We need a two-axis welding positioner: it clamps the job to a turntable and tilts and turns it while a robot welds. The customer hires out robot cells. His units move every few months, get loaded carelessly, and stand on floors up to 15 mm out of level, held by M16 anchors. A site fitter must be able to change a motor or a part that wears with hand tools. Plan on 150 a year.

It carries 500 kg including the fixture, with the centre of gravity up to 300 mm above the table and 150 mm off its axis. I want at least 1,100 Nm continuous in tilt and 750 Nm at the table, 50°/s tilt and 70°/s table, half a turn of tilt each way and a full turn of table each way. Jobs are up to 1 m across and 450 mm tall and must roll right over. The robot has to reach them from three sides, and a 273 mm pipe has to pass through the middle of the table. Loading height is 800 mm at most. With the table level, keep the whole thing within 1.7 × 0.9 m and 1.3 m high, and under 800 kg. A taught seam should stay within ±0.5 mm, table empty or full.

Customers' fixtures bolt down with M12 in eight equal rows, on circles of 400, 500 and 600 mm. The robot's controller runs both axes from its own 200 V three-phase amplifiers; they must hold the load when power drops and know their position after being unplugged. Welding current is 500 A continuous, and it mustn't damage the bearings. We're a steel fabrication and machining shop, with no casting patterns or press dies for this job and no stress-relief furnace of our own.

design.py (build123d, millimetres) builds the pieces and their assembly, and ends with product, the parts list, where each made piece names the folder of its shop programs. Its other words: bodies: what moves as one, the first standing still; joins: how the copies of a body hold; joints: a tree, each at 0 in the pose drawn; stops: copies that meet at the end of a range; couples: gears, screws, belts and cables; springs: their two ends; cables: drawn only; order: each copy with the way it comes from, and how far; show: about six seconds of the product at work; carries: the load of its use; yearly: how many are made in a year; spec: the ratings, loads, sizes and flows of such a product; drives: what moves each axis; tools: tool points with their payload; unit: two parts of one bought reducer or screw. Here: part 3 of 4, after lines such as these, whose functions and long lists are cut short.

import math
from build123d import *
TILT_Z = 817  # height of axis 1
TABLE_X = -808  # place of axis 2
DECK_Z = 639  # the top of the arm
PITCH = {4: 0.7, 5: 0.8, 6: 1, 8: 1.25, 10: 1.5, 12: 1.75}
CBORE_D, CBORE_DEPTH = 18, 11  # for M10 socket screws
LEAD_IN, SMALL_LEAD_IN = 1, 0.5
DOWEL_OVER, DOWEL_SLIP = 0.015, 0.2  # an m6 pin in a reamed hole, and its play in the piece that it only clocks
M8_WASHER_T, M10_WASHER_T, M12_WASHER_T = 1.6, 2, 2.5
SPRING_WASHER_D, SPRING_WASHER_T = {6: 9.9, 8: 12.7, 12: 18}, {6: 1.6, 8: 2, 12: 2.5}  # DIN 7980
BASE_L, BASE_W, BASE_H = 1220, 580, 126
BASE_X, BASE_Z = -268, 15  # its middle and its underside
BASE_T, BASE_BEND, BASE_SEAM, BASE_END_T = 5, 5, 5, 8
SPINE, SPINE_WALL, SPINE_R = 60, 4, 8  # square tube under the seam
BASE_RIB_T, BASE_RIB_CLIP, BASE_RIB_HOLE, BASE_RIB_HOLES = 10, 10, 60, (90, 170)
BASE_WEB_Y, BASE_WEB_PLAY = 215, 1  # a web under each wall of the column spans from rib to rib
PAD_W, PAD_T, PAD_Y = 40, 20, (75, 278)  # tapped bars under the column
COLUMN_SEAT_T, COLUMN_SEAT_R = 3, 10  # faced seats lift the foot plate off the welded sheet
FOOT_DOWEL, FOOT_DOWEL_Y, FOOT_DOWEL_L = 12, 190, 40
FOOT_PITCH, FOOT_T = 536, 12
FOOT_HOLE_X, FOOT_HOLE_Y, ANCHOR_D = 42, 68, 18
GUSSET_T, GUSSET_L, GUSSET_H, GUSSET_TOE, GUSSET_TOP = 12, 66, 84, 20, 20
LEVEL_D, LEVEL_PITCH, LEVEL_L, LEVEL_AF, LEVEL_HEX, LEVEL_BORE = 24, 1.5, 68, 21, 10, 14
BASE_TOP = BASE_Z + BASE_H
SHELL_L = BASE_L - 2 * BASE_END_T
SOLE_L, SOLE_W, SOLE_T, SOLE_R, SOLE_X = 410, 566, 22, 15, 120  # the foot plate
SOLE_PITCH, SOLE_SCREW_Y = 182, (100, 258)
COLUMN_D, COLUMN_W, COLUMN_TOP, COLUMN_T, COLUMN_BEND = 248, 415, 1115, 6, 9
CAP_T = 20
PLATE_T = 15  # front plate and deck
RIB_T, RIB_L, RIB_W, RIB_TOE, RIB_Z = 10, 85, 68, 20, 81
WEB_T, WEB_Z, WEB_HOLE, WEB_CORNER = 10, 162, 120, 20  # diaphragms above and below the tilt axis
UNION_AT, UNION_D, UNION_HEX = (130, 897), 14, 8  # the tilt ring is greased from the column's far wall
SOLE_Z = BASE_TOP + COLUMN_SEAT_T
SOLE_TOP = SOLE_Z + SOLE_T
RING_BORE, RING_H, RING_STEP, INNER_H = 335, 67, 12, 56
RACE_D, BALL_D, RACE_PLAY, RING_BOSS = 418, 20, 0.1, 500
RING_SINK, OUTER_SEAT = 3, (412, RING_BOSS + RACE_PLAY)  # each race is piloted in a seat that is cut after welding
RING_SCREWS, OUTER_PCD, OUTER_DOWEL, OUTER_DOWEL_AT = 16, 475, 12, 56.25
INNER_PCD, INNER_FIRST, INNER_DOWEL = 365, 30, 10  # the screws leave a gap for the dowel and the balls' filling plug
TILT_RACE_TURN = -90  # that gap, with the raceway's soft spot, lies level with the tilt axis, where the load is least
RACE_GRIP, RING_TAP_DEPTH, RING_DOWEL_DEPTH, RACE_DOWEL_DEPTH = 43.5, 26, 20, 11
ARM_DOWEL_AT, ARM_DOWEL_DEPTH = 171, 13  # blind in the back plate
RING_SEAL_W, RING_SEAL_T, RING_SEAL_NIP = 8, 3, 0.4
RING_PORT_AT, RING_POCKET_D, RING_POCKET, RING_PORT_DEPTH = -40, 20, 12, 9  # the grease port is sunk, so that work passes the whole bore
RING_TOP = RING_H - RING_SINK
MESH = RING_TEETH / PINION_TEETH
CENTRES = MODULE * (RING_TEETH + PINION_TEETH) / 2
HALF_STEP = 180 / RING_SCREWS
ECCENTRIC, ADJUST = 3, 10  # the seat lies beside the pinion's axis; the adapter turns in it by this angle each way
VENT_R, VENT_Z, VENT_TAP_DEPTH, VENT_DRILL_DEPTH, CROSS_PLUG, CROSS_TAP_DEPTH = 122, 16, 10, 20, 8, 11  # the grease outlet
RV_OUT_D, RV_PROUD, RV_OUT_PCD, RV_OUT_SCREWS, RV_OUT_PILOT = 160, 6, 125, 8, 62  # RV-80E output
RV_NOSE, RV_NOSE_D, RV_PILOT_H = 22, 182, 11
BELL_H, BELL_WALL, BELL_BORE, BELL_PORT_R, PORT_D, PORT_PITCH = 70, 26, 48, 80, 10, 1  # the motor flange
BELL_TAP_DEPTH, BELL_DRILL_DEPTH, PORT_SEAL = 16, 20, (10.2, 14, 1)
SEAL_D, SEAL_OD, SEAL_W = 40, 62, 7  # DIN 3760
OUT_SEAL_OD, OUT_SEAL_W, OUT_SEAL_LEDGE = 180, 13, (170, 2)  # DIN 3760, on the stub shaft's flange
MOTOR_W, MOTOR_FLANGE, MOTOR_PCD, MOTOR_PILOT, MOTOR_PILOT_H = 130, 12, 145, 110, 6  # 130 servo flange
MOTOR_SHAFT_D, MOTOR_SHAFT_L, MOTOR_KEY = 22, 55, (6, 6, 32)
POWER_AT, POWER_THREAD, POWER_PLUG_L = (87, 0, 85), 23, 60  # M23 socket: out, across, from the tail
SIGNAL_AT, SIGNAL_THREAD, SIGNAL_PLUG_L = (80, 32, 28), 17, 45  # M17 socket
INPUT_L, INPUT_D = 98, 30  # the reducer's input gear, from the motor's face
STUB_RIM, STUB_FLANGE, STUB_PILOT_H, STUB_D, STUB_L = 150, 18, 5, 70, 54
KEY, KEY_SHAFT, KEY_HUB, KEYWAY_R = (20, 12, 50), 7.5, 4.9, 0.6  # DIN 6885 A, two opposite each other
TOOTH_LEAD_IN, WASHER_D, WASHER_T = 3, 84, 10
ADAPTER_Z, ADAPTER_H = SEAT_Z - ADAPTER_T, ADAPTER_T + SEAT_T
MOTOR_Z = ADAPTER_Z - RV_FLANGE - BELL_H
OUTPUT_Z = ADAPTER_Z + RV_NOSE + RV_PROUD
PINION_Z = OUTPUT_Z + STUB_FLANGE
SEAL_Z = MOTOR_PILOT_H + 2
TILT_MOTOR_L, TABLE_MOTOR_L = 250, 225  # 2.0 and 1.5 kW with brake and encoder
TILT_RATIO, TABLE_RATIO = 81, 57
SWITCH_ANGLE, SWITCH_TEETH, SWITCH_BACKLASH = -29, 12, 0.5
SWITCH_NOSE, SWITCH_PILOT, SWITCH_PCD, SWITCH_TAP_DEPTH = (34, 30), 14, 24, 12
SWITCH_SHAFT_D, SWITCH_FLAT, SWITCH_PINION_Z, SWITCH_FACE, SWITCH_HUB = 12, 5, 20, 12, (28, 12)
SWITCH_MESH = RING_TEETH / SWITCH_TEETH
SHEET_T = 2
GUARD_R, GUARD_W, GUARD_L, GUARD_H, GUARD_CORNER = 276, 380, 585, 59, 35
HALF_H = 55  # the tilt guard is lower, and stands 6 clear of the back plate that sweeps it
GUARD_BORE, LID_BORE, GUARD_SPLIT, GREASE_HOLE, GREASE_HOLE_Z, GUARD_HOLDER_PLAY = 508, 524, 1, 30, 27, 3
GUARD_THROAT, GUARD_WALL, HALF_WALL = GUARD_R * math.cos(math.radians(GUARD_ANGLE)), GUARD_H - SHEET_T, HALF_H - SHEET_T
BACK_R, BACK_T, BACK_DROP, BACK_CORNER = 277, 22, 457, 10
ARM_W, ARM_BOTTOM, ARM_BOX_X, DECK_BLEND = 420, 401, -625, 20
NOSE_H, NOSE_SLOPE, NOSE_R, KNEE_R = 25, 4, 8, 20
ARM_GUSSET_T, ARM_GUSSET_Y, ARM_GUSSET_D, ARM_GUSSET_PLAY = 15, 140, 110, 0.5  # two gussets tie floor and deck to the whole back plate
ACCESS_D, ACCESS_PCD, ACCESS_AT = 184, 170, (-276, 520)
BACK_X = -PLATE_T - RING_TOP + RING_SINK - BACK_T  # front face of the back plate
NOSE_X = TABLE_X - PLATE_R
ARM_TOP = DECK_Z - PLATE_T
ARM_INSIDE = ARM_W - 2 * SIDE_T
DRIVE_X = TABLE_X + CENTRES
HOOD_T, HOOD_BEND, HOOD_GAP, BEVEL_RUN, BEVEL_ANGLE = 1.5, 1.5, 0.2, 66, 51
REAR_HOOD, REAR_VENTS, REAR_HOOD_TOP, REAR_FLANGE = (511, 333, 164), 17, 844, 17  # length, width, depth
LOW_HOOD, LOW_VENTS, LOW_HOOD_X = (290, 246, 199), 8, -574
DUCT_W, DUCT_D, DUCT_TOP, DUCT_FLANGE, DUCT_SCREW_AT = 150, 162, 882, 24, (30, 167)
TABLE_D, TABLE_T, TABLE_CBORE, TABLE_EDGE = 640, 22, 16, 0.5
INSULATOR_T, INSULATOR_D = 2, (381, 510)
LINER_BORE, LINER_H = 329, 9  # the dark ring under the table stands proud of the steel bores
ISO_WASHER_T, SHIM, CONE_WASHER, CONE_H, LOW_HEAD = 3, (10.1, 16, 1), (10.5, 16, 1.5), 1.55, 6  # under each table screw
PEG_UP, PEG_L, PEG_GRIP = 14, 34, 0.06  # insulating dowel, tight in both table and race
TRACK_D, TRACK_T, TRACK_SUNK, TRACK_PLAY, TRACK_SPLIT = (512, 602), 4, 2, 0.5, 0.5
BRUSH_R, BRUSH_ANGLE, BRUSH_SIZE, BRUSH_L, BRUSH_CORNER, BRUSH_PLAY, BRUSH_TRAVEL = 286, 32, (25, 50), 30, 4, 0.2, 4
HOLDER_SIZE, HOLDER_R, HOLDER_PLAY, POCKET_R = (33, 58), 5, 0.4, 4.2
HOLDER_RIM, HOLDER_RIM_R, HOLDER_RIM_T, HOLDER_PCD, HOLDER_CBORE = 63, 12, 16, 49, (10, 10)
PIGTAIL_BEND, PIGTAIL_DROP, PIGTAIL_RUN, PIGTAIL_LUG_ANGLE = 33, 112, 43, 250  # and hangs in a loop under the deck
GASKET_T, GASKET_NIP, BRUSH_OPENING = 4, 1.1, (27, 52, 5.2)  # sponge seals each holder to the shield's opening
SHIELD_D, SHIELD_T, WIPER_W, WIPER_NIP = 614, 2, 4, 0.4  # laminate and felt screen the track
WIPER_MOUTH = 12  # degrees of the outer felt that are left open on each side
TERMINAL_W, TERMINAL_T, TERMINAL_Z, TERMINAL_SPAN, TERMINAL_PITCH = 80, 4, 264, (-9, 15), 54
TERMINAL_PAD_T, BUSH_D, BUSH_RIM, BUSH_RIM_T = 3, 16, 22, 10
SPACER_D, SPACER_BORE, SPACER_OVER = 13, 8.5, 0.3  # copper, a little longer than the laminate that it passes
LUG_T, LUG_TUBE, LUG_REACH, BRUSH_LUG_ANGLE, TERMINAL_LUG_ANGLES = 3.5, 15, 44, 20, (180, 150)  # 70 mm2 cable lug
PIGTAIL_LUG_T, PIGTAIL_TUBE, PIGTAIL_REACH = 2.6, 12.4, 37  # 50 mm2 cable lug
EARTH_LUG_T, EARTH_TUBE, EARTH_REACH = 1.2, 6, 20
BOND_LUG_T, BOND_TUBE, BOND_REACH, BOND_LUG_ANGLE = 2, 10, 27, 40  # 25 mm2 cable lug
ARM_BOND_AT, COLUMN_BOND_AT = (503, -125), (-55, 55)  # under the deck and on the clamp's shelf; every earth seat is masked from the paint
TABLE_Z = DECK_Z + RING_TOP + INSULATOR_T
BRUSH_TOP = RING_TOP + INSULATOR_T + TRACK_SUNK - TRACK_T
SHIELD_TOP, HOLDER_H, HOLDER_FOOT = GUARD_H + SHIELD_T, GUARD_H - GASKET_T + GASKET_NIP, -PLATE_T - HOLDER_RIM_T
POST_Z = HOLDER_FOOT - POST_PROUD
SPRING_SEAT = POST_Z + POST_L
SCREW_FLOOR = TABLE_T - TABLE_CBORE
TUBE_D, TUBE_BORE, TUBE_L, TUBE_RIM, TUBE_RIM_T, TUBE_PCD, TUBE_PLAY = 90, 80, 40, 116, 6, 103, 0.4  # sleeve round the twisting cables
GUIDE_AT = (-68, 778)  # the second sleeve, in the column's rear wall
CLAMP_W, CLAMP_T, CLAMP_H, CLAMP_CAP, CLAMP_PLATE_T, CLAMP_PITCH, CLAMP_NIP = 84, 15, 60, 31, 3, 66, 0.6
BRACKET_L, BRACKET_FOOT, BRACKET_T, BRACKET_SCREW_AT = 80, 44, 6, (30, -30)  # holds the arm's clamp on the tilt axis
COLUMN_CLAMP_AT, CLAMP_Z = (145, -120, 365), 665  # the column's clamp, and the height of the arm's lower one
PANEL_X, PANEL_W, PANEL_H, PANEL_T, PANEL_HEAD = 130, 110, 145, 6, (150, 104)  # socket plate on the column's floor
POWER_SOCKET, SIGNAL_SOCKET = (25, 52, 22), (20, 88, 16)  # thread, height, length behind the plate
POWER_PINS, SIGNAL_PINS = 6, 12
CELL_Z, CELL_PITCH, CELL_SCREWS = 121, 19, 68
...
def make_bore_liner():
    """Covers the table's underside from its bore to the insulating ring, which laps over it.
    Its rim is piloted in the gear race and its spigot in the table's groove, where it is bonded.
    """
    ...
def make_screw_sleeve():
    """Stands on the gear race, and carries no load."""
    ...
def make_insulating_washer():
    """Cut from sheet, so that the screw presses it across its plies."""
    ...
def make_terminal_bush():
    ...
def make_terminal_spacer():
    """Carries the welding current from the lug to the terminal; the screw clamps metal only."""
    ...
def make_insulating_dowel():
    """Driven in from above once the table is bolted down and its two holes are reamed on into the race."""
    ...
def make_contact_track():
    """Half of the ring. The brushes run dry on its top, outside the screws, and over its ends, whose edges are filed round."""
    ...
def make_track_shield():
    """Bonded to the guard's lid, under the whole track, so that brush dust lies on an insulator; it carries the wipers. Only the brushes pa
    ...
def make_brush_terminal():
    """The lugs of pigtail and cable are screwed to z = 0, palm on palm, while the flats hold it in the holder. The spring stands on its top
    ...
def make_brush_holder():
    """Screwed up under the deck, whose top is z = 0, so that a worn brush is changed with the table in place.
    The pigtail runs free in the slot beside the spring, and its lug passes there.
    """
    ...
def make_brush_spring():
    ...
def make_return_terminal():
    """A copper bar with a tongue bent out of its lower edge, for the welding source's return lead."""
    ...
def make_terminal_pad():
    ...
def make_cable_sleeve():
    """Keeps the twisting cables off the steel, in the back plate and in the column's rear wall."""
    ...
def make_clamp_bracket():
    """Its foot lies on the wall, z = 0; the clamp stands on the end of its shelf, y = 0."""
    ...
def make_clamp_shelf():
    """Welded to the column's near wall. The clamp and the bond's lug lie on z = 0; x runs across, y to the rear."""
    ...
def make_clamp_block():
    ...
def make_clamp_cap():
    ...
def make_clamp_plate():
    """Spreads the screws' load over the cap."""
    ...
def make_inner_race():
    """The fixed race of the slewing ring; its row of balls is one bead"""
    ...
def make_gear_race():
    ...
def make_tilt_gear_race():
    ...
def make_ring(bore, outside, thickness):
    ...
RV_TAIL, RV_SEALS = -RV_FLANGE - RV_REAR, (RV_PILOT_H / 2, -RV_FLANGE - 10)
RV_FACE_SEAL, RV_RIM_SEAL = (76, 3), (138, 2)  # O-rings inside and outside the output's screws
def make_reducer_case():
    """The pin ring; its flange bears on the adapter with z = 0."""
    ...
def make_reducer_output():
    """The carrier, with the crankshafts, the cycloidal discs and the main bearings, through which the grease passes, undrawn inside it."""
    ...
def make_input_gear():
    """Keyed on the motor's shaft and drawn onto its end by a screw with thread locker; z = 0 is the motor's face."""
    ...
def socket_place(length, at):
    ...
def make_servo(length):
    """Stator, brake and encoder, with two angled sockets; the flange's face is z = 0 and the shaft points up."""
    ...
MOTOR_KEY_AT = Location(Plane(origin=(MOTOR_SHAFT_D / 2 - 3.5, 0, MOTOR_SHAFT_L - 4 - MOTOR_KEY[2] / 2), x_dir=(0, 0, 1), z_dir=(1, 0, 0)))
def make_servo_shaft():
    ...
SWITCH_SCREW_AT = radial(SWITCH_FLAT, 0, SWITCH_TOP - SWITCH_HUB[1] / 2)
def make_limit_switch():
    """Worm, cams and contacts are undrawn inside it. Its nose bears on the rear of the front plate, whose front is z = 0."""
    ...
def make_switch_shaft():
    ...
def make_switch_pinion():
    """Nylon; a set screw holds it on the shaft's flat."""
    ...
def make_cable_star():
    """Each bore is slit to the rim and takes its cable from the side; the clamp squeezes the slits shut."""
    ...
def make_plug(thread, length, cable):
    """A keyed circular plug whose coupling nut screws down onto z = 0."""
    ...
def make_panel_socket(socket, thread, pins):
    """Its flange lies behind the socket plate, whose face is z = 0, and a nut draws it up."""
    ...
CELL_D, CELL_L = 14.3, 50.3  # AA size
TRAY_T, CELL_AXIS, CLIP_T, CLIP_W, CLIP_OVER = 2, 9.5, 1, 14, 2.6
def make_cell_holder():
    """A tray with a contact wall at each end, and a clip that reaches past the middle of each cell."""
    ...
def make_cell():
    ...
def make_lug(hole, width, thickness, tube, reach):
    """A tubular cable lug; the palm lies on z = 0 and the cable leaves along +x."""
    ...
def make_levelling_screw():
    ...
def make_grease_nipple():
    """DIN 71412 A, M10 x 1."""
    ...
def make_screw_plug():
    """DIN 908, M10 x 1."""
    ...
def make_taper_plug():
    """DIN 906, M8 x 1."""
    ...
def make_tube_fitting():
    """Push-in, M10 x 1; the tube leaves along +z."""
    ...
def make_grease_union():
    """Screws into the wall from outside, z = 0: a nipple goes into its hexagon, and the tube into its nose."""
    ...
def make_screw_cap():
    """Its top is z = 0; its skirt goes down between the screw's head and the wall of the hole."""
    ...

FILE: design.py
def make_brush():
    """Copper-graphite; its contact face is z = 0. It wears 12, which lifts the loop of its pigtail by 6."""
    with BuildPart() as brush:
        with BuildSketch() as shape:
            Rectangle(*BRUSH_SIZE)
            chamfer(shape.vertices(), BRUSH_CORNER)
        extrude(amount=-BRUSH_L)
    return brush.part


def make_holder_gasket():
    """Sponge, stuck on the holder's top; the shield presses it."""
    with BuildPart() as gasket:
        with BuildSketch():
            RectangleRounded(*HOLDER_SIZE, HOLDER_R)
            RectangleRounded(*BRUSH_OPENING, mode=Mode.SUBTRACT)
        extrude(amount=GASKET_T)
    return gasket.part


def make_outer_wiper():
    """A felt strip, stuck on a quarter of the shield's rim; it rubs on the table.

    The two mouths at the sides come to the bottom as the arm tilts: there the dust falls out, or is sucked out, with the table in place.
    """
    inner, outer, height = SHIELD_D / 2 - WIPER_W, SHIELD_D / 2, RING_TOP + INSULATOR_T - SHIELD_TOP + WIPER_NIP
    with BuildPart() as wiper:
        revolve(half_section([(inner, 0), (outer, 0), (outer, height), (inner, height)]), Axis.Z, 90 - WIPER_MOUTH / 2)
    return wiper.part


def make_inner_wiper():
    """Two half rings of it on the track's inner edge keep the brushes' dust from the teeth."""
    inner, outer, height = TRACK_D[0] / 2, TRACK_D[0] / 2 + WIPER_W, BRUSH_TOP - SHIELD_TOP + WIPER_NIP
    with BuildPart() as wiper:
        revolve(half_section([(inner, 0), (outer, 0), (outer, height), (inner, height)]), Axis.Z, 180)
    return wiper.part


def make_hole_plug():
    """Its six fingers wedge behind a panel of 0.8 to 3.2."""
    shank, barb = GREASE_HOLE / 2 - 0.05, GREASE_HOLE / 2 + 0.5
    with BuildPart() as plug:
        revolve(half_section([(0, 0), (shank - 1.35, 0), (shank - 1.35, -10.1), (shank - 0.5, -10.1), (barb, -3.8), (shank, -0.4), (shank, 0),
                              (17.5, 0), (17.5, 1.5, 0.3), (0, 1.5)]), Axis.Z)
        with Locations((0, 0, -0.8)):
            with PolarLocations(shank, 6):
                Box(shank, 2.6, 10, align=(Align.CENTER, Align.CENTER, Align.MAX), mode=Mode.SUBTRACT)
    return plug.part


def make_lip_seal(shaft, outside, width):
    """The air side is z = 0."""
    r, h, w = shaft / 2, (outside - shaft) / 2, width
    case = [(0.93, 0), (1, 0.1), (1, 0.9), (0.93, 1), (0.76, 1), (0.72, 0.95), (0.72, 0.28)]
    lip = [(0.3, 0.28), (0.25, 0.42), (0.3, 0.56), (0.3, 0.76), (0.36, 0.8), (0.36, 0.88), (0.3, 0.95), (0.23, 0.95), (0, 0.72), (0.205, 0.28),
           (0.22, 0)]
    with BuildPart() as seal:
        revolve(half_section([(r + a * h, b * w) for a, b in case] + [(r + a * w, b * w) for a, b in lip]), Axis.Z)
    return seal.part


def make_o_ring(bore, cord):
    with BuildPart() as ring:
        Torus((bore + cord) / 2, cord / 2)
    return ring.part


def make_key(width, height, length):
    with BuildPart() as key:
        with BuildSketch():
            SlotOverall(length, width)
        extrude(amount=height)
        chamfer(key.edges().filter_by(Plane.XY), width / 25)
    return key.part


def make_dowel(diameter, length):
    with BuildPart() as pin:
        Cylinder((diameter + DOWEL_OVER) / 2, length, align=(Align.CENTER, Align.CENTER, Align.MIN))
        chamfer(pin.edges().filter_by(Plane.XY), diameter / 10)
    return pin.part


def hex_socket(across, top, depth):
    with BuildSketch(Plane.XY.offset(top), mode=Mode.PRIVATE) as socket:
        RegularPolygon(across / 2, 6, major_radius=False)
    extrude(socket.sketch, amount=-depth, mode=Mode.SUBTRACT)


def make_cap_screw(size, length):
    """ISO 4762."""
    head, key = {4: (7, 3), 5: (8.5, 4), 6: (10, 5), 8: (13, 6), 10: (16, 8), 12: (18, 10)}[size]
    with BuildPart() as screw:
        revolve(half_section([(0, -length), (size / 2, -length, 0.6), (size / 2, 0), (head / 2, 0), (head / 2, size, 0.09 * size), (0, size)]),
                Axis.Z)
        hex_socket(key, size, 0.55 * size)
    return screw.part


def make_low_head_screw(length):
    """DIN 7984, M10."""
    with BuildPart() as screw:
        revolve(half_section([(0, -length), (5, -length, 0.9), (5, 0), (8, 0), (8, LOW_HEAD, 0.6), (0, LOW_HEAD)]), Axis.Z)
        hex_socket(7, LOW_HEAD, 4.5)
    return screw.part


def make_cone_washer():
    """As tightened, 0.35 under its free height. Two lie back to back under each screw."""
    bore, rim, thickness = CONE_WASHER[0] / 2, CONE_WASHER[1] / 2, CONE_WASHER[2]
    with BuildPart() as washer:
        revolve(half_section([(bore, CONE_H - thickness), (rim - 1, 0), (rim, 0), (rim, thickness), (bore + 1, CONE_H), (bore, CONE_H)]), Axis.Z)
    return washer.part


def make_set_screw(size, length):
    """ISO 4026; its top is z = 0."""
    with BuildPart() as screw:
        revolve(half_section([(0, -length), (size / 2, -length, 0.12 * size), (size / 2, 0), (0, 0)]), Axis.Z)
        hex_socket(size / 2, 0, 0.6 * size)
    return screw.part


def make_button_screw(size, length):
    """ISO 7380."""
    head, height, key = {4: (7.6, 2.2, 2.5), 5: (9.5, 2.75, 3)}[size]
    with BuildPart() as screw:
        with BuildSketch(Plane.XZ):
            with BuildLine():
                Polyline((head / 5, height), (0, height), (0, -length), (0.38 * size, -length), (size / 2, 0.12 * size - length), (size / 2, 0),
                         (head / 2, 0), (head / 2, 0.15 * height))
                RadiusArc((head / 2, 0.15 * height), (head / 5, height), -0.6 * head)
            make_face()
        revolve(axis=Axis.Z)
        hex_socket(key, height, 0.6 * height)
    return screw.part


def make_countersunk_screw(size, length):
    """ISO 10642; the top of the head is z = 0."""
    with BuildPart() as screw:
        revolve(half_section([(0, -length), (size / 2, -length, size / 10), (size / 2, -0.62 * size), (1.12 * size, 0), (0, 0)]), Axis.Z)
        hex_socket({4: 2.5, 12: 8}[size], 0, 0.44 * size)
    return screw.part


def make_nut(size, across, height):
    with BuildPart() as nut:
        with BuildSketch():
            RegularPolygon(across / 2, 6, major_radius=False)
        extrude(amount=height)
        rim, cone = 0.6 * across, min(0.08 * across, 0.3 * height)
        revolve(outline([(size / 2, 0), (across / 2, 0), (rim, cone), (rim, height - cone), (across / 2, height), (size / 2, height)], Plane.XZ),
                Axis.Z, mode=Mode.INTERSECT)
    return nut.part


def make_spring_washer(size):
    """DIN 7980, pressed flat."""
    outside, section = SPRING_WASHER_D[size], SPRING_WASHER_T[size]
    with BuildPart() as washer:
        add(make_ring(outside - 2 * section, outside, section))
        with Locations(Location((outside / 2, 0, section / 2), (30, 0, 0))):
            Box(outside / 2, 0.12 * section + 0.1, 4 * section, mode=Mode.SUBTRACT)
    return washer.part


# ================================================================ places
def frame(origin, x_dir, z_dir):
    return Location(Plane(origin=origin, x_dir=x_dir, z_dir=z_dir))


def at_each(place, points, z, turn=Location()):
    return [place * Pos(x, y, z) * turn for x, y in points]


FLIP = Rot(180, 0, 0)
TILT = frame((-PLATE_T, 0, TILT_Z), (0, 0, -1), (-1, 0, 0))  # on the plate that carries a ring: z along the axis, x toward the pinion
TURN = Pos(TABLE_X, 0, DECK_Z)
AXES = (TILT, TURN)
RINGS = tuple(axis * Pos(0, 0, -RING_SINK) for axis in AXES)
INNER_RACES, RACES = (RINGS[0] * Rot(0, 0, TILT_RACE_TURN), RINGS[1]), (RINGS[0], RINGS[1] * Rot(0, 0, HALF_STEP))
RING_PORTS = tuple(race * RING_PORT for race in INNER_RACES)
SWITCH = TILT * Pos(*SWITCH_AT)
SWITCH_SHAFT = SWITCH * Rot(0, 0, 180 + SWITCH_ANGLE * (1 + SWITCH_MESH))
DRIVES = tuple(axis * Pos(CENTRES, 0, 0) for axis in AXES)
SEATS = tuple(drive * Pos(0, ECCENTRIC, 0) for drive in DRIVES)
ADAPTERS = tuple(seat * Pos(0, 0, ADAPTER_Z) for seat in SEATS)
PINIONS = (DRIVES[0], DRIVES[1] * Rot(0, 0, -MESH * HALF_STEP))
MOTORS = (DRIVES[0] * Pos(0, 0, MOTOR_Z) * Rot(0, 0, -90), DRIVES[1] * Pos(0, 0, MOTOR_Z))
MOTOR_LENGTHS = (TILT_MOTOR_L, TABLE_MOTOR_L)
KEY_SEAT = frame((STUB_D / 2 - KEY_SHAFT, 0, PINION_Z + STUB_L / 2), (0, 0, 1), (1, 0, 0))
BASE = Pos(BASE_X, 0, BASE_Z)
FEET = [BASE * Rot(0, 0, turn) * Pos(k * FOOT_PITCH, -BASE_W / 2, 0) for turn in (0, 180) for k in (-1, 0, 1)]
SOLE = Pos(SOLE_X, 0, SOLE_Z)
COLUMN_SEATS = [Pos(SOLE_X, 0, BASE_TOP) * Rot(0, 0, turn) for turn in (180, 0)]
PADS = [[seat * Pos(k * SOLE_PITCH, sum(PAD_Y) / 2, -BASE_T) * Rot(0, 180, 0) for k in (-1, 0, 1)] for seat in COLUMN_SEATS]
ACROSS = frame((0, 0, 0), (0, 1, 0), (1, 0, 0))  # a plate that stands across the machine: x across, y up, z to the rear
REAR = Pos(COLUMN_D, 0, 0) * ACROSS
PANEL = Pos(PANEL_X, 0, SOLE_TOP) * ACROSS
TERMINAL = REAR * Pos(0, TERMINAL_Z, 0)
BACK = TILT * Pos(0, 0, RING_TOP - RING_SINK)
FLOOR = Pos(DRIVE_X, 0, ARM_BOTTOM)
ACCESS = [frame((ACCESS_AT[0], side * ARM_W / 2, ACCESS_AT[1]), (1, 0, 0), (0, side, 0)) for side in (-1, 1)]
ALONG = frame((0, 0, 0), (1, 0, 0), (0, -1, 0))  # a plate that stands along it: x to the rear, y up, z to the near side
SLEEVES = (BACK * Pos(0, 0, BACK_T), REAR * Pos(*GUIDE_AT))
BRACKET = frame((BACK_X, 0, TILT_Z - CLAMP_H), (0, -1, 0), (-1, 0, 0))
CLAMPS = (Pos(*COLUMN_CLAMP_AT) * ACROSS, Pos(BACK_X - BRACKET_L, 0, TILT_Z) * ACROSS,
          frame((BACK_X - CLAMP_H, 0, CLAMP_Z - CLAMP_T / 2), (0, 1, 0), (0, 0, 1)))
STARS, SHELF = (CLAMPS[0] * Pos(0, 0, CLAMP_T) * FLIP, *CLAMPS[1:]), CLAMPS[0] * Pos(0, -CLAMP_H, 0) * Rot(90, 0, 0)
TILT_HALVES = (TILT * Pos(0, 0, HALF_WALL) * FLIP, TILT)  # far and near
TABLE_HALVES = (TURN * Pos(0, 0, GUARD_WALL) * FLIP, TURN)  # near and far
UNION = REAR * UNION_PORT
TABLE = Pos(TABLE_X, 0, TABLE_Z)
TABLE_STACK = [SCREW_FLOOR + sum((ISO_WASHER_T, SHIM[2], 2 * CONE_H)[:k]) for k in range(4)]
PIGTAIL_LUGS, BRUSH_LUGS = ([TURN * Pos(brush.position) * Pos(0, 0, z) * Rot(0, 0, side * angle) * FLIP for side, brush in zip((-1, 1), BRUSHES)]
                            for z, angle in ((POST_Z, PIGTAIL_LUG_ANGLE), (POST_Z - PIGTAIL_LUG_T, BRUSH_LUG_ANGLE)))
TERMINAL_LUGS = [TERMINAL * Pos(*hole, -BUSH_RIM_T - SPACER_OVER) * Rot(0, 0, angle) * FLIP for hole, angle in zip(TERMINAL_HOLES[::-1], TERMINAL_LUG_ANGLES)]
EARTH_LUGS = at_each(PANEL, EARTH_TAPS, PANEL_T, Rot(0, 0, -90))
BOND_LUGS = [SHELF * Pos(*COLUMN_BOND_AT) * Rot(0, 0, -90) * FLIP, TURN * Pos(*ARM_BOND_AT, -PLATE_T) * Rot(0, 0, BOND_LUG_ANGLE) * FLIP]
BOND_SCREWS = [*[lug * Pos(0, 0, BOND_LUG_T) for lug in BOND_LUGS], *at_each(PANEL, SITE_EARTH, PANEL_T)]
TERMINAL_FACE, LUG_STACK = SHEET_T + TERMINAL_PAD_T + TERMINAL_T, LUG_T + M8_WASHER_T + SPRING_WASHER_T[8]

if __name__ == "__main__":
    base_end = make_base_end()
    base_rib = make_base_rib()
    base_web = make_base_web()
    column_pad = make_column_pad()
    dowel_pad = make_dowel_pad()
    column_seat = make_column_seat()
    foot_tab = make_foot_tab()
    foot_gusset = make_foot_gusset()
    column_web = make_column_web()
    column_rib = make_column_rib()
    drive_seat = make_drive_seat()
    arm_side = make_arm_side()
    arm_gusset = make_arm_gusset()
    access_cover = make_access_cover()
    adapter_plate = make_adapter_plate()
    motor_flange = make_motor_flange()
    stub_shaft = make_stub_shaft()
    pinion = make_pinion()
    end_washer = make_end_washer()
    half_band = make_half_band()
    half_lid = make_half_lid()
    guard_band = make_guard_band()
    guard_lid = make_guard_lid()
    track_shield = make_track_shield()
    contact_track = make_contact_track()
    wide_tab = make_wide_tab()
    narrow_tab = make_narrow_tab()
    screw_sleeve = make_screw_sleeve()
    insulating_washer = make_insulating_washer()
    insulating_dowel = make_insulating_dowel()
    terminal_bush = make_terminal_bush()
    terminal_spacer = make_terminal_spacer()
    cable_sleeve = make_cable_sleeve()
    cable_star = make_cable_star()
    clamp_block = make_clamp_block()
    clamp_cap = make_clamp_cap()
    brush = make_brush()
    brush_terminal = make_brush_terminal()
    brush_holder = make_brush_holder()
    brush_spring = make_brush_spring()
    holder_gasket = make_holder_gasket()
    outer_wiper = make_outer_wiper()
    inner_wiper = make_inner_wiper()
    clamp_plate = make_clamp_plate()
    inner_race = make_inner_race()
    race_seal = make_ring(RACE_D - RING_SEAL_W, RACE_D + RING_SEAL_W, RING_SEAL_T + RING_SEAL_NIP)
    reducer_case = make_reducer_case()
    reducer_output = make_reducer_output()
    input_gear = make_input_gear()
    servo_shaft = make_servo_shaft()
    power_plug = make_plug(POWER_THREAD, POWER_PLUG_L, 12)
    signal_plug = make_plug(SIGNAL_THREAD, SIGNAL_PLUG_L, 8)
    power_socket = make_panel_socket(POWER_SOCKET, POWER_THREAD, POWER_PINS)
    signal_socket = make_panel_socket(SIGNAL_SOCKET, SIGNAL_THREAD, SIGNAL_PINS)
    power_nut = make_nut(POWER_SOCKET[0], 30, 3.5)
    signal_nut = make_nut(SIGNAL_SOCKET[0], 24, 3)
    levelling_screw = make_levelling_screw()
    lock_nut = make_nut(LEVEL_D, 36, 12)
    closing_screw = make_set_screw(12, 16)
    grease_nipple = make_grease_nipple()
    screw_plug = make_screw_plug()
    port_seal = make_ring(*PORT_SEAL)
    taper_plug = make_taper_plug()
    hole_plug = make_hole_plug()
    screw_cap = make_screw_cap()
    shaft_seal = make_lip_seal(SEAL_D, SEAL_OD, SEAL_W)
    output_seal = make_lip_seal(STUB_RIM, OUT_SEAL_OD, OUT_SEAL_W)
    case_seal = make_o_ring(185, 3)
    face_seal = make_o_ring(*RV_FACE_SEAL)
    rim_seal = make_o_ring(*RV_RIM_SEAL)
    motor_seal = make_o_ring(107, 2)
    pinion_key = make_key(*KEY)
    motor_key = make_key(*MOTOR_KEY)
    cell = make_cell()
    cable_lug = make_lug(8.4, 18, LUG_T, LUG_TUBE, LUG_REACH)
    pigtail_lug = make_lug(8.4, 18.5, PIGTAIL_LUG_T, PIGTAIL_TUBE, PIGTAIL_REACH)
    bond_lug = make_lug(8.4, 16, BOND_LUG_T, BOND_TUBE, BOND_REACH)
    earth_lug = make_lug(6.4, 11, EARTH_LUG_T, EARTH_TUBE, EARTH_REACH)
    foot_dowel = make_dowel(FOOT_DOWEL, FOOT_DOWEL_L)
    race_dowel = make_dowel(INNER_DOWEL, 28)
    shim = make_ring(*SHIM)
    cone_washer = make_cone_washer()
    washer_m12 = make_ring(13, 24, M12_WASHER_T)
    washer_m10 = make_ring(10.5, 20, M10_WASHER_T)
    spring_m12 = make_spring_washer(12)
    spring_m8 = make_spring_washer(8)
    spring_m6 = make_spring_washer(6)
    washer_m8 = make_ring(8.4, 16, M8_WASHER_T)
    nut_m8 = make_nut(8, 13, 6.8)
    m12x50 = make_cap_screw(12, 50)
    m12x45 = make_cap_screw(12, 45)
    m10x55 = make_cap_screw(10, 55)
    m10x40 = make_cap_screw(10, 40)
    table_screw = make_low_head_screw(35)
    m10x25 = make_cap_screw(10, 25)
    m8x100 = make_cap_screw(8, 100)
    m8x40 = make_cap_screw(8, 40)
    m8x25 = make_cap_screw(8, 25)
    m8x20 = make_cap_screw(8, 20)
    m8x16 = make_cap_screw(8, 16)
    m6x100 = make_cap_screw(6, 100)
    m6x55 = make_cap_screw(6, 55)
    m6x16 = make_cap_screw(6, 16)
    m6x10 = make_cap_screw(6, 10)
    m5x16 = make_cap_screw(5, 16)
    m4x25 = make_cap_screw(4, 25)
    cover_screw = make_button_screw(5, 10)
    wall_screw = make_button_screw(5, 8)
    cell_screw = make_button_screw(4, 8)
    washer_screw = make_countersunk_screw(12, 30)
    track_screw = make_countersunk_screw(4, 12)

    assembly = Compound(children=[
        BASE * make_base_shell_near(),  # Base shell near-1
        BASE * make_base_shell_far(),  # Base shell far-1
        *[BASE * Pos(x, 0, BASE_H / 2) * ACROSS * base_end for x in (-BASE_L / 2, SHELL_L / 2)],  # Base end
        BASE * Pos(0, 0, BASE_H - BASE_T - SPINE / 2) * make_base_spine(),  # Base spine-1
        *[BASE * Pos(k * FOOT_PITCH - BASE_RIB_T / 2, 0, BASE_H / 2) * ACROSS * base_rib for k in (-1, 0, 1)],  # Base rib
        *[Pos(0, side * BASE_WEB_Y + BASE_RIB_T / 2, BASE_TOP - BASE_T) * ALONG * base_web for side in (-1, 1)],  # Base web
        *[place * column_pad for row in PADS for place in row[::2]],  # Column pad
        *[row[1] * dowel_pad for row in PADS],  # Dowel pad
        *[place * column_seat for place in COLUMN_SEATS],  # Column seat
        *[p * foot_dowel for p in at_each(SOLE, FOOT_DOWELS, -COLUMN_SEAT_T - BASE_T - PAD_T)],  # Foot dowel
        *[foot * Pos(0, 0, -FOOT_T) * foot_tab for foot in FEET],  # Foot tab
        *[foot * frame((GUSSET_T / 2, 0, 0), (0, -1, 0), (-1, 0, 0)) * foot_gusset for foot in FEET],  # Foot gusset
        *[foot * Pos(FOOT_HOLE_X, -FOOT_HOLE_Y, -BASE_Z) * levelling_screw for foot in FEET],  # Levelling screw
        *[foot * Pos(FOOT_HOLE_X, -FOOT_HOLE_Y, 0) * Rot(0, 0, 45) * lock_nut for foot in FEET],  # Lock nut
        SOLE * make_foot_plate(),  # Foot plate-1
        *[p * washer_m12 for p in at_each(SOLE, SOLE_HOLES, SOLE_T)],  # Foot washer
        *[p * spring_m12 for p in at_each(SOLE, SOLE_HOLES, SOLE_T + M12_WASHER_T)],  # Spring washer
        *[p * m12x50 for p in at_each(SOLE, SOLE_HOLES, SOLE_T + M12_WASHER_T + SPRING_WASHER_T[12])],  # Foot screw
        REAR * make_column_shell(),  # Column shell-1

        Pos(0, 0, COLUMN_TOP - CAP_T) * make_column_cap(),  # Column cap-1
        *[Pos(0, 0, TILT_Z + way * WEB_Z - WEB_T / 2) * column_web for way in (-1, 1)],  # Column web
        *[Pos(0, 0, TILT_Z + way * RIB_Z) * Rot(turn, 0, 0) * Pos(0, COLUMN_W / 2, -RIB_T / 2) * column_rib for turn in (180, 0) for way in (-1, 1)],  # Column rib
        TILT * make_front_plate(),  # Front plate-1
        PANEL * make_socket_plate(),  # Socket plate-1
        SHELF * make_clamp_shelf(),  # Clamp shelf-1
        *[Pos(x, y, COLUMN_TOP) * closing_screw for x, y in EYE_HOLES],  # Closing screw
        *[place * inner_race for place in INNER_RACES],  # Inner race
        RACES[0] * make_tilt_gear_race(),  # Tilt gear race-1
        RACES[1] * make_gear_race(),  # Gear race-1
        *[ring * Pos(0, 0, z) * race_seal for ring in RINGS for z in (RING_STEP - RING_SEAL_T, INNER_H - RING_SEAL_NIP)],  # Race seal
        *[p * m10x55 for race in INNER_RACES for p in at_each(race, INNER_HOLES, RACE_GRIP)],  # Race screw
        *[p * race_dowel for race in INNER_RACES for p in at_each(race, INNER_DOWELS, -RACE_DOWEL_DEPTH)],  # Race dowel
        RING_PORTS[0] * make_tube_fitting(),  # Tube fitting-1
        UNION * make_grease_union(),  # Grease union-1
        *[place * grease_nipple for place in (UNION * Pos(0, 0, UNION_HEX), RING_PORTS[1])],  # Race nipple
        SWITCH * make_limit_switch(),  # Limit switch-1
        SWITCH_SHAFT * make_switch_shaft(),  # Limit switch shaft-1
        *[p * m4x25 for p in at_each(SWITCH, SWITCH_TAPS, 0)],  # Switch screw
        SWITCH_SHAFT * make_switch_pinion(),  # Switch pinion-1
        SWITCH_SHAFT * SWITCH_SCREW_AT * Pos(0, 0, 8) * make_set_screw(5, 8),  # Pinion set screw-1
        *[seat * Pos(0, 0, -PLATE_T) * FLIP * drive_seat for seat in SEATS],  # Drive seat
        *[place * adapter_plate for place in ADAPTERS],  # Adapter plate
        *[p * washer_m12 for place in ADAPTERS for p in at_each(place, ADAPTER_HOLES, 0, FLIP)],  # Adapter washer
        *[p * m12x45 for place in ADAPTERS for p in at_each(place, ADAPTER_HOLES, -M12_WASHER_T, FLIP)],  # Adapter screw
        *[place * CROSS_HOLE * Pos(0, 0, -SMALL_LEAD_IN) * taper_plug for place in ADAPTERS],  # Cross hole plug
        *[drive * Pos(0, 0, ADAPTER_Z + ADAPTER_H) * FLIP * output_seal for drive in DRIVES],  # Output seal
        DRIVES[0] * Pos(0, 0, ADAPTER_Z) * reducer_case,  # Tilt reducer case-1
        DRIVES[1] * Pos(0, 0, ADAPTER_Z) * reducer_case,  # Table reducer case-1
        PINIONS[0] * Pos(0, 0, ADAPTER_Z) * reducer_output,  # Tilt reducer output-1
        PINIONS[1] * Pos(0, 0, ADAPTER_Z) * reducer_output,  # Table reducer output-1
        MOTORS[0] * input_gear,  # Tilt input gear-1
        MOTORS[1] * input_gear,  # Table input gear-1
        *[drive * Pos(0, 0, ADAPTER_Z + z) * case_seal for drive in DRIVES for z in RV_SEALS],  # Case O-ring
        *[drive * Pos(0, 0, OUTPUT_Z - 0.4 * RV_FACE_SEAL[1]) * face_seal for drive in DRIVES],  # Output O-ring
        *[drive * Pos(0, 0, OUTPUT_Z - 0.4 * RV_RIM_SEAL[1]) * rim_seal for drive in DRIVES],  # Rim O-ring
        *[motor * motor_flange for motor in MOTORS],  # Motor flange
        *[p * m8x100 for motor in MOTORS for p in at_each(motor, RV_HOLES, 0, FLIP)],  # Reducer screw
        *[motor * Pos(0, 0, SEAL_Z) * shaft_seal for motor in MOTORS],  # Shaft seal
        *[motor * Pos(*BELL_PORTS[0]) * FLIP * grease_nipple for motor in MOTORS],  # Reducer nipple
        *[place * Pos(*VENT[0]) * FLIP * port_seal for place in ADAPTERS],  # Sealing ring
        *[place * Pos(*VENT[0], -PORT_SEAL[2]) * FLIP * screw_plug for place in ADAPTERS],  # Grease plug
        MOTORS[0] * make_servo(TILT_MOTOR_L),  # Tilt servo-1
        MOTORS[1] * make_servo(TABLE_MOTOR_L),  # Table servo-1
        MOTORS[0] * servo_shaft,  # Tilt servo shaft-1
        MOTORS[1] * servo_shaft,  # Table servo shaft-1
        *[motor * Pos(0, 0, MOTOR_PILOT_H / 2) * motor_seal for motor in MOTORS],  # Motor O-ring
        *[motor * MOTOR_KEY_AT * motor_key for motor in MOTORS],  # Motor key
        *[motor * Pos(0, 0, INPUT_L) * m6x55 for motor in MOTORS],  # Input gear screw
        *[p * m8x25 for motor in MOTORS for p in at_each(motor, MOTOR_HOLES, -MOTOR_FLANGE, FLIP)],  # Motor screw
        *[motor * socket_place(length, POWER_AT) * power_plug for motor, length in zip(MOTORS, MOTOR_LENGTHS)],  # Power plug
        *[motor * socket_place(length, SIGNAL_AT) * signal_plug for motor, length in zip(MOTORS, MOTOR_LENGTHS)],  # Encoder plug
        *[place * Pos(0, 0, OUTPUT_Z) * stub_shaft for place in PINIONS],  # Stub shaft
        *[p * m10x25 for place in PINIONS for p in at_each(place, RV_OUT_HOLES, PINION_Z - CBORE_DEPTH)],  # Stub screw
        *[place * Rot(0, 0, turn) * KEY_SEAT * pinion_key for place in PINIONS for turn in (0, 180)],  # Pinion key
        *[place * Pos(0, 0, PINION_Z) * pinion for place in PINIONS],  # Pinion
        *[place * Pos(0, 0, PINION_Z + PINION_FLOOR) * end_washer for place in PINIONS],  # End washer
        *[place * Pos(0, 0, PINION_Z + PINION_FLOOR + WASHER_T) * washer_screw for place in PINIONS],  # End screw
        *[place * half_band for place in TILT_HALVES],  # Half band
        TILT_HALVES[0] * make_ported_half_tail(),  # Ported half tail-1
        TILT_HALVES[1] * make_half_tail(),  # Half tail-1
        *[place * half_lid for place in (TILT * Pos(0, 0, HALF_H) * FLIP, TILT * Pos(0, 0, HALF_WALL))],  # Half lid
        *[place * guard_band for place in TABLE_HALVES],  # Guard band
        TABLE_HALVES[0] * make_guard_tail(),  # Guard tail-1
        TABLE_HALVES[1] * make_ported_guard_tail(),  # Ported guard tail-1
        *[place * guard_lid for place in (TURN * Pos(0, 0, GUARD_H) * FLIP, TURN * Pos(0, 0, GUARD_WALL))],  # Guard lid
        *[place * GREASE_PORT * hole_plug for place in (TILT_HALVES[0], TURN)],  # Hole plug
        *[place * track_shield for place in (TURN * Pos(0, 0, SHIELD_TOP) * FLIP, TURN * Pos(0, 0, GUARD_H))],  # Track shield
        *[TURN * Pos(0, 0, SHIELD_TOP) * Rot(0, 0, turn) * outer_wiper for half in (180, 0) for turn in (half, half + 90 + WIPER_MOUTH / 2)],  # Outer wiper
        *[TURN * Pos(0, 0, SHIELD_TOP) * Rot(0, 0, turn) * inner_wiper for turn in (180, 0)],  # Inner wiper
        *[axis * tab * narrow_tab for axis in AXES for tab in NARROW_TABS],  # Narrow tab
        *[axis * tab * wide_tab for axis in AXES for tab in WIDE_TABS],  # Wide tab
        *[p * cover_screw for axis in AXES for p in at_each(axis, GUARD_HOLES, SHEET_T)],  # Guard screw
        BACK * make_back_plate(),  # Back plate-1
        *[p * washer_m10 for p in at_each(BACK, ARM_HOLES, BACK_T)],  # Arm washer
        *[p * m10x40 for p in at_each(BACK, ARM_HOLES, BACK_T + M10_WASHER_T)],  # Arm screw
        RACES[0] * Pos(*ARM_DOWELS[0], RING_H + ARM_DOWEL_DEPTH) * FLIP * make_dowel(OUTER_DOWEL, 30),  # Arm dowel-1
        *[p * screw_cap for p in at_each(TABLE, TABLE_HOLES, TABLE_T) + at_each(BACK, SERVICE_HOLE, BACK_T)],  # Screw cap
        TURN * make_deck(),  # Deck-1
        *[Pos(0, y, 0) * ALONG * arm_side for y in (-ARM_INSIDE / 2, ARM_W / 2)],  # Arm side
        *[Pos(0, side * ARM_GUSSET_Y + ARM_GUSSET_T / 2, 0) * ALONG * arm_gusset for side in (-1, 1)],  # Arm gusset
        Pos(ARM_BOX_X, 0, ARM_TOP) * ACROSS * make_arm_wall(),  # Arm wall-1
        Pos(NOSE_X + NOSE_R, 0, ARM_TOP) * ACROSS * make_nose_bar(),  # Nose bar-1
        FLOOR * make_arm_floor(),  # Arm floor-1
        *[place * access_cover for place in ACCESS],  # Access cover
        *[p * cover_screw for place in ACCESS for p in at_each(place, ACCESS_HOLES, SHEET_T)],  # Access screw
        FLOOR * Pos(0, 0, -SHEET_T) * make_lower_frame(),  # Lower frame-1
        Pos(LOW_HOOD_X, 0, ARM_BOTTOM - SHEET_T - LOW_HOOD[2]) * make_lower_hood(),  # Lower hood-1
        *[p * cover_screw for p in at_each(FLOOR, LOW_FRAME_HOLES, -SHEET_T, FLIP)],  # Lower hood screw
        REAR * make_rear_frame(),  # Rear frame-1
        frame((COLUMN_D + SHEET_T + REAR_HOOD[2], 0, REAR_HOOD_TOP), (0, 0, -1), (-1, 0, 0)) * make_rear_hood(),  # Rear hood-1
        *[p * wall_screw for p in at_each(REAR, REAR_SCREWS, SHEET_T)],  # Rear hood screw
        REAR * make_entry_plate(),  # Entry plate-1
        *[p * wall_screw for p in at_each(REAR, ENTRY_SCREWS, SHEET_T)],  # Entry screw
        TABLE * make_table(),  # Table-1
        TABLE * Pos(0, 0, -INSULATOR_T) * make_insulating_ring(),  # Insulating ring-1
        TABLE * Pos(0, 0, -LINER_H) * make_bore_liner(),  # Bore liner-1
        *[p * screw_sleeve for p in at_each(TABLE, TABLE_HOLES, -INSULATOR_T)],  # Screw sleeve
        *[p * insulating_washer for p in at_each(TABLE, TABLE_HOLES, TABLE_STACK[0])],  # Insulating washer
        *[p * shim for p in at_each(TABLE, TABLE_HOLES, TABLE_STACK[1])],  # Table washer
        *[p * cone_washer for p in at_each(TABLE, TABLE_HOLES, TABLE_STACK[2]) + at_each(TABLE, TABLE_HOLES, TABLE_STACK[3], FLIP)],  # Cone washer
        *[p * table_screw for p in at_each(TABLE, TABLE_HOLES, TABLE_STACK[3])],  # Table screw
        *[p * insulating_dowel for p in at_each(TABLE, TABLE_DOWELS, PEG_UP - PEG_L)],  # Insulating dowel
        *[TABLE * Pos(0, 0, TRACK_SUNK) * FLIP * Rot(0, 0, turn) * contact_track for turn in (0, 180)],  # Contact track
        *[p * track_screw for p in at_each(TABLE, TRACK_HOLES, TRACK_SUNK - TRACK_T, FLIP)],  # Track screw
        *[TURN * place * brush_holder for place in BRUSHES],  # Brush holder
        *[TURN * place * Pos(0, 0, HOLDER_H) * holder_gasket for place in BRUSHES],  # Holder gasket
        *[p * m5x16 for p in at_each(TURN, HOLDER_TAPS, HOLDER_FOOT + HOLDER_CBORE[1], FLIP)],  # Holder screw
        *[TURN * place * Pos(0, 0, POST_Z) * Rot(0, 0, 90) * brush_terminal for place in BRUSHES],  # Brush terminal
        *[TURN * place * Pos(0, 0, SPRING_SEAT) * brush_spring for place in BRUSHES],  # Brush spring
        *[TURN * place * Pos(0, 0, BRUSH_TOP) * brush for place in BRUSHES],  # Brush
        *[place * pigtail_lug for place in PIGTAIL_LUGS],  # Pigtail lug
        *[place * cable_lug for place in BRUSH_LUGS + TERMINAL_LUGS],  # Cable lug
        *[place * Pos(0, 0, LUG_T) * washer_m8 for place in BRUSH_LUGS + TERMINAL_LUGS],  # Lug washer
        *[place * Pos(0, 0, LUG_T + M8_WASHER_T) * spring_m8 for place in BRUSH_LUGS + TERMINAL_LUGS],  # Lug spring washer
        *[place * Pos(0, 0, LUG_STACK) * m8x20 for place in BRUSH_LUGS],  # Lug screw
        TERMINAL * Pos(0, 0, SHEET_T) * make_terminal_pad(),  # Terminal pad-1
        TERMINAL * Pos(0, 0, SHEET_T + TERMINAL_PAD_T) * make_return_terminal(),  # Return terminal-1
        *[p * terminal_bush for p in at_each(TERMINAL, TERMINAL_HOLES[::-1], 0, FLIP)],  # Terminal bush
        *[place * FLIP * terminal_spacer for place in TERMINAL_LUGS],  # Terminal spacer
        *[p * washer_m8 for p in at_each(TERMINAL, TERMINAL_HOLES[::-1], TERMINAL_FACE)],  # Terminal washer
        *[p * m8x40 for p in at_each(TERMINAL, TERMINAL_HOLES[::-1], TERMINAL_FACE + M8_WASHER_T)],  # Terminal screw
        *[place * Pos(0, 0, LUG_STACK) * nut_m8 for place in TERMINAL_LUGS],  # Terminal nut
        *[place * cable_sleeve for place in SLEEVES],  # Cable sleeve
        *[p * m5x16 for place in SLEEVES for p in at_each(place, TUBE_HOLES, TUBE_RIM_T)],  # Sleeve screw
        BRACKET * make_clamp_bracket(),  # Clamp bracket-1
        *[p * m6x16 for p in at_each(BRACKET, BRACKET_HOLES, BRACKET_T)],  # Bracket screw
        *[place * clamp_block for place in CLAMPS],  # Clamp block
        *[place * cable_star for place in STARS],  # Cable star
        *[place * clamp_cap for place in CLAMPS],  # Clamp cap
        *[place * Pos(0, CLAMP_CAP + CLAMP_PLATE_T, 0) * Rot(90, 0, 0) * clamp_plate for place in CLAMPS],  # Clamp plate
        *[place * Pos(x, CLAMP_CAP + CLAMP_PLATE_T, z) * Rot(-90, 0, 0) * m6x100 for place in CLAMPS for x, z in CLAMP_HOLES],  # Clamp screw
        frame((BACK_X - DUCT_D, 0, DUCT_TOP), (0, 0, -1), (1, 0, 0)) * make_cable_duct(),  # Cable duct-1
        *[p * cover_screw for p in at_each(BACK, DUCT_TAPS, BACK_T + HOOD_T)],  # Duct screw
        *[p * power_socket for p in at_each(PANEL, POWER_SOCKETS, PANEL_T)],  # Power socket
        *[p * signal_socket for p in at_each(PANEL, SIGNAL_SOCKETS, PANEL_T)],  # Encoder socket
        *[p * power_nut for p in at_each(PANEL, POWER_SOCKETS, PANEL_T)],  # Power socket nut
        *[p * signal_nut for p in at_each(PANEL, SIGNAL_SOCKETS, PANEL_T)],  # Encoder socket nut
        PANEL * Pos(0, CELL_Z, PANEL_T) * make_cell_holder(),  # Cell holder-1
        *[PANEL * Pos(-CELL_L / 2, CELL_Z + way * CELL_PITCH / 2, PANEL_T + CELL_AXIS) * Rot(0, 90, 0) * cell for way in (-1, 1)],  # Encoder cell
        *[p * cell_screw for p in at_each(PANEL, CELL_TAPS, PANEL_T + TRAY_T)],  # Cell holder screw
        *[place * earth_lug for place in EARTH_LUGS],  # Earth lug
        *[place * Pos(0, 0, EARTH_LUG_T) * spring_m6 for place in EARTH_LUGS],  # Earth spring washer
        *[place * Pos(0, 0, EARTH_LUG_T + SPRING_WASHER_T[6]) * m6x10 for place in EARTH_LUGS],  # Earth screw
        *[place * bond_lug for place in BOND_LUGS],  # Bond lug
        *[place * washer_m8 for place in BOND_SCREWS],  # Bond washer
        *[place * Pos(0, 0, M8_WASHER_T) * spring_m8 for place in BOND_SCREWS],  # Bond spring washer
        *[place * Pos(0, 0, M8_WASHER_T + SPRING_WASHER_T[8]) * m8x16 for place in BOND_SCREWS],  # Bond screw
    ])


# ================================================================ product
BLUE, BLACK, PALE = "#2868db paint", "#36383b paint", "#d6d1d5 paint"
STEEL, SHEET, LAMINATE, ACETAL = "mild steel S235", "steel DC01", "phenolic laminate", "acetal (POM)"
MADE = [
    (STEEL, BLACK, ["Base shell near", "Base shell far", "Base end", "Base spine", "Base rib", "Base web", "Column pad", "Dowel pad", "Column seat",
                    "Foot tab", "Foot gusset"]),
    (STEEL, BLUE, ["Foot plate", "Column shell", "Column cap", "Column web", "Column rib", "Front plate", "Socket plate", "Clamp shelf",
                   "Drive seat", "Back plate", "Deck", "Arm side", "Arm gusset", "Arm wall", "Nose bar", "Arm floor"]),
    (SHEET, PALE, ["Guard band", "Guard tail", "Ported guard tail", "Guard lid",
                   "Half band", "Half tail", "Ported half tail", "Half lid", "Narrow tab", "Wide tab",
                   "Access cover", "Lower frame", "Lower hood", "Rear frame", "Rear hood", "Entry plate", "Cable duct"]),
    (STEEL, "zinc steel", ["Clamp bracket", "Clamp plate"]),
    ("steel C45", "blackened steel", ["Adapter plate", "Motor flange", "End washer"]),
    ("alloy steel 42CrMo4", "bright steel", ["Stub shaft", "Pinion"]),
    ("structural steel S355", "#aeacaf nickel", ["Table"]),
    (LAMINATE, "#2b2622 plastic", ["Insulating ring", "Bore liner", "Screw sleeve", "Insulating washer", "Insulating dowel", "Brush holder",
                                   "Track shield", "Terminal pad", "Terminal bush"]),
    (ACETAL, "black plastic", ["Cable sleeve", "Clamp block", "Clamp cap"]),
    ("copper", "copper", ["Contact track", "Terminal spacer"]),
    ("copper", "#2e2c2b nickel", ["Return terminal"]),
    ("brass C360", "brass", ["Brush terminal"]),
    ("spring steel", "bright steel", ["Brush spring"]),
]

# Every screw of the rings, the drives, the table and the brush holders goes in with thread locker, and so do the column's two closing screws.
# The rings' screws are 10.9 and take 55 N m; they are checked after 100 hours and then yearly. The arm's washers are hardened.
# The table's screws take 16 N m, 8 kN each; their cone washers keep 7.4 of that if the laminate sets by a hundredth.
# At a friction of 0.1 they then hold 2800 N m, and the two dowels shear at 4300 more, against 2900 from the brake.
STANDARD = [
    ("blackened steel", {
        "Foot screw": "ISO4762 M12x50", "Foot washer": "ISO7089 M12", "Adapter screw": "ISO4762 M12x45", "Adapter washer": "ISO7089 M12",
        "Race screw": "ISO4762 M10x55", "Arm screw": "ISO4762 M10x40", "Arm washer": "ISO7089 M10", "Stub screw": "ISO4762 M10x25",
        "Bracket screw": "ISO4762 M6x16", "Switch screw": "ISO4762 M4x25", "Pinion set screw": "ISO4026 M5x8", "Closing screw": "ISO4026 M12x16",
        "Reducer screw": "ISO4762 M8x100", "Motor screw": "ISO4762 M8x25", "Input gear screw": "ISO4762 M6x55", "End screw": "ISO10642 M12x30",
        "Terminal screw": "ISO4762 M8x40", "Clamp screw": "ISO4762 M6x100", "Holder screw": "ISO4762 M5x16", "Sleeve screw": "ISO4762 M5x16",
        "Guard screw": "ISO7380 M5x10", "Access screw": "ISO7380 M5x10", "Lower hood screw": "ISO7380 M5x10", "Duct screw": "ISO7380 M5x10",
        "Rear hood screw": "ISO7380 M5x8", "Entry screw": "ISO7380 M5x8", "Cell holder screw": "ISO7380 M4x8", "Terminal washer": "ISO7089 M8"}),
    ("zinc steel", {"Lock nut": "ISO4035 M24x1.5", "Lug screw": "ISO4762 M8x20", "Lug washer": "ISO7089 M8", "Terminal nut": "ISO4032 M8",
                    "Track screw": "ISO10642 M4x12", "Earth screw": "ISO4762 M6x10", "Bond screw": "ISO4762 M8x16", "Bond washer": "ISO7089 M8"}),
    ("ground steel", {"Race dowel": "ISO2338 10x28", "Foot dowel": "ISO2338 12x40", "Arm dowel": "ISO2338 12x30"}),
    ("black rubber", {"Case O-ring": "ORING 185x3", "Output O-ring": "ORING 76x3", "Rim O-ring": "ORING 138x2", "Motor O-ring": "ORING 107x2"}),
]


def bought(name, material, finish, grams, threads=None):
    return {"bought": name, "material": material, "finish": finish, "grams": grams, **({"threads": threads} if threads else {})}


def thread(male, size, pitch, start, end, x=0, y=0):
    return {"male": male, "d": size, "pitch": pitch, "from": [x, y, start], "to": [x, y, end]}


def side_thread(size, pitch, place, start, end):
    """A tapped hole along the z of a place."""
    return {"male": False, "d": size, "pitch": pitch, **{word: list((place * Pos(0, 0, z)).position) for word, z in (("from", start), ("to", end))}}


def drive_units(axis, ratio, power, length, grams):
    reducer = f"RV-80E cycloidal reducer {ratio}:1, 784 N m, with input gear"
    servo = f"AC servo motor {power} kW 200 V 2000 rpm, 130 flange, with 24 V brake 19.6 N m and absolute encoder"
    sockets = [thread(True, size, 1, at[2] - length, at[2] - length + 10, *at[:2])
               for at, size in ((POWER_AT, POWER_THREAD), (SIGNAL_AT, SIGNAL_THREAD))]
    face = RV_NOSE + RV_PROUD
    return {
        f"{axis} reducer case": bought(reducer, "steel", "dark grey paint", 5000),
        f"{axis} reducer output": bought(reducer, "steel", "ground steel", 8100, [thread(False, 10, 1.5, face, face - 20, *p) for p in RV_OUT_HOLES]),
        f"{axis} input gear": bought(reducer, "hardened steel", "ground steel", 500),
        f"{axis} servo": bought(servo, "aluminium", "black paint", grams, sockets),
        f"{axis} servo shaft": bought(servo, "steel", "ground steel", 2200, [thread(False, 6, 1, MOTOR_SHAFT_L, MOTOR_SHAFT_L - 16)]),
    }


SLEWING_RING = "four-point ball slewing ring bearing 335 x 530 x 67, external gear m5 z104, sealed"
NIPPLE = bought("grease nipple M10x1, DIN 71412 A, straight", "zinc steel", "zinc steel", 6, [thread(True, PORT_D, PORT_PITCH, -5.5, 0)])
LIMIT_SWITCH = "geared cam limit switch 1:15, two break contacts 24 V 2 A with positive opening, shaft 12, with lead"
SPRING_M8 = bought("spring lock washer M8, DIN 7980, square section, 8.1 x 12.7 x 2", "zinc steel", "zinc steel", 1)
UNITS = {
    "Inner race": bought(SLEWING_RING, "alloy steel 42CrMo4", BLUE, 22800, [side_thread(PORT_D, PORT_PITCH, RING_PORT, 0, -RING_PORT_DEPTH)]),
    **{name: bought(SLEWING_RING, "alloy steel 42CrMo4", "blackened steel", 28400, [thread(False, 10, 1.5, RING_H, RING_H - RING_TAP_DEPTH, *p) for p in holes])
       for name, holes in (("Tilt gear race", ARM_HOLES), ("Gear race", OUTER_HOLES))},
    "Race seal": bought(SLEWING_RING, "rubber", "black rubber", 40),
    **drive_units("Tilt", TILT_RATIO, 2.0, TILT_MOTOR_L, 10300),
    **drive_units("Table", TABLE_RATIO, 1.5, TABLE_MOTOR_L, 8600),
    "Limit switch": bought(LIMIT_SWITCH, "PA6-GF30", "#d9b320 plastic", 330,
                           [thread(False, 4, PITCH[4], -PLATE_T, -PLATE_T - SWITCH_TAP_DEPTH, *p) for p in SWITCH_TAPS]),
    "Limit switch shaft": bought(LIMIT_SWITCH, "stainless steel 303", "bright steel", 85),
    "Switch pinion": bought("spur gear m5 z12 for a geared limit switch, nylon, bore 12", "PA6", "white plastic", 42,
                            [side_thread(5, PITCH[5], SWITCH_SCREW_AT, SWITCH_SHAFT_D / 2 - SWITCH_FLAT, SWITCH_HUB[0] / 2 - SWITCH_FLAT)]),
    "Race nipple": NIPPLE,
    "Reducer nipple": NIPPLE,
    "Grease plug": bought("screw plug DIN908 M10x1, steel, hexagon socket 5", STEEL, "zinc steel", 7, [thread(True, PORT_D, PORT_PITCH, -1.5, -8)]),
    "Cross hole plug": bought("taper screw plug DIN906 M8x1, steel, hexagon socket 4", STEEL, "blackened steel", 2.5,
                              [thread(True, CROSS_PLUG, PORT_PITCH, 0, -8)]),
    "Tube fitting": bought("push-in grease fitting M10x1, 6 mm tube, straight, 250 bar", "brass", "nickel", 15, [thread(True, PORT_D, PORT_PITCH, -7, 0)]),
    "Grease union": bought("screw-in grease bulkhead M14x1, for a nipple M10x1 and 6 mm tube, 250 bar", "brass", "nickel", 24,
                           [thread(True, UNION_D, PORT_PITCH, -COLUMN_T, 0), thread(False, PORT_D, PORT_PITCH, UNION_HEX, 0.5)]),
    "Sealing ring": bought("flat sealing ring DIN 7603 10 x 14 x 1, copper, for M10", "copper, annealed", "copper", 0.64),
    "Hole plug": bought("hole plug 30 mm, flat head 35, panel 0.8 to 3.2", "pa66", "black plastic", 2.65),
    "Shaft seal": bought("rotary shaft seal 40 x 62 x 7, type A, nbr", "rubber", "black rubber", 27),
    "Output seal": bought("rotary shaft seal 150 x 180 x 13, type A, nbr", "rubber", "black rubber", 190),
    "Table screw": bought("low head socket screw DIN 7984 M10x35, 8.8", "steel", "blackened steel", 27, [thread(True, 10, 1.5, -35, 0)]),
    "Table washer": bought("shim ring 10 x 16 x 1, steel, DIN 988", "steel strip, cold rolled", "steel", 0.96),
    "Cone washer": bought("conical spring washer for M10 socket screws, 10.5 x 16 x 1.5, 1.9 high, 9 kN flat", "spring steel", "blackened steel", 1.3),
    "Screw cap": bought("push-in cap for an 18 mm counterbore, silicone, 250 C", "silicone", "black rubber", 1.1),
    "Brush": bought("copper-graphite brush 25 x 50 x 30, 400 A at 60% duty, with sleeved 50 mm2 pigtail 310 long", "copper-graphite", "#5a3d30 plastic", 220),
    "Holder gasket": bought("self-adhesive silicone sponge strip 3 x 4, 0.17 m", "foam", "dark grey foam", 1),
    "Outer wiper": bought("self-adhesive aramid felt strip 4 x 5.4, 0.45 m", "felt", "dark grey felt", 3),
    "Inner wiper": bought("self-adhesive aramid felt strip 4 x 3.4, 0.8 m", "felt", "dark grey felt", 3.5),
    "Cable star": bought("slit cable star 48 for a robot dress pack, five bores, NBR", "rubber", "black rubber", 30),
    "Pinion key": bought("parallel key DIN6885 A 20 x 12 x 50, steel C45", "steel C45", "bright steel", 86),
    "Motor key": bought("parallel key DIN6885 A 6 x 6 x 32, steel C45", "steel C45", "bright steel", 9),
    "Levelling screw": bought("hollow levelling screw M24x1.5 x 68, hexagon 21", "steel", "chrome", 150,
                              [thread(True, LEVEL_D, LEVEL_PITCH, 0, LEVEL_L - LEVEL_HEX)]),
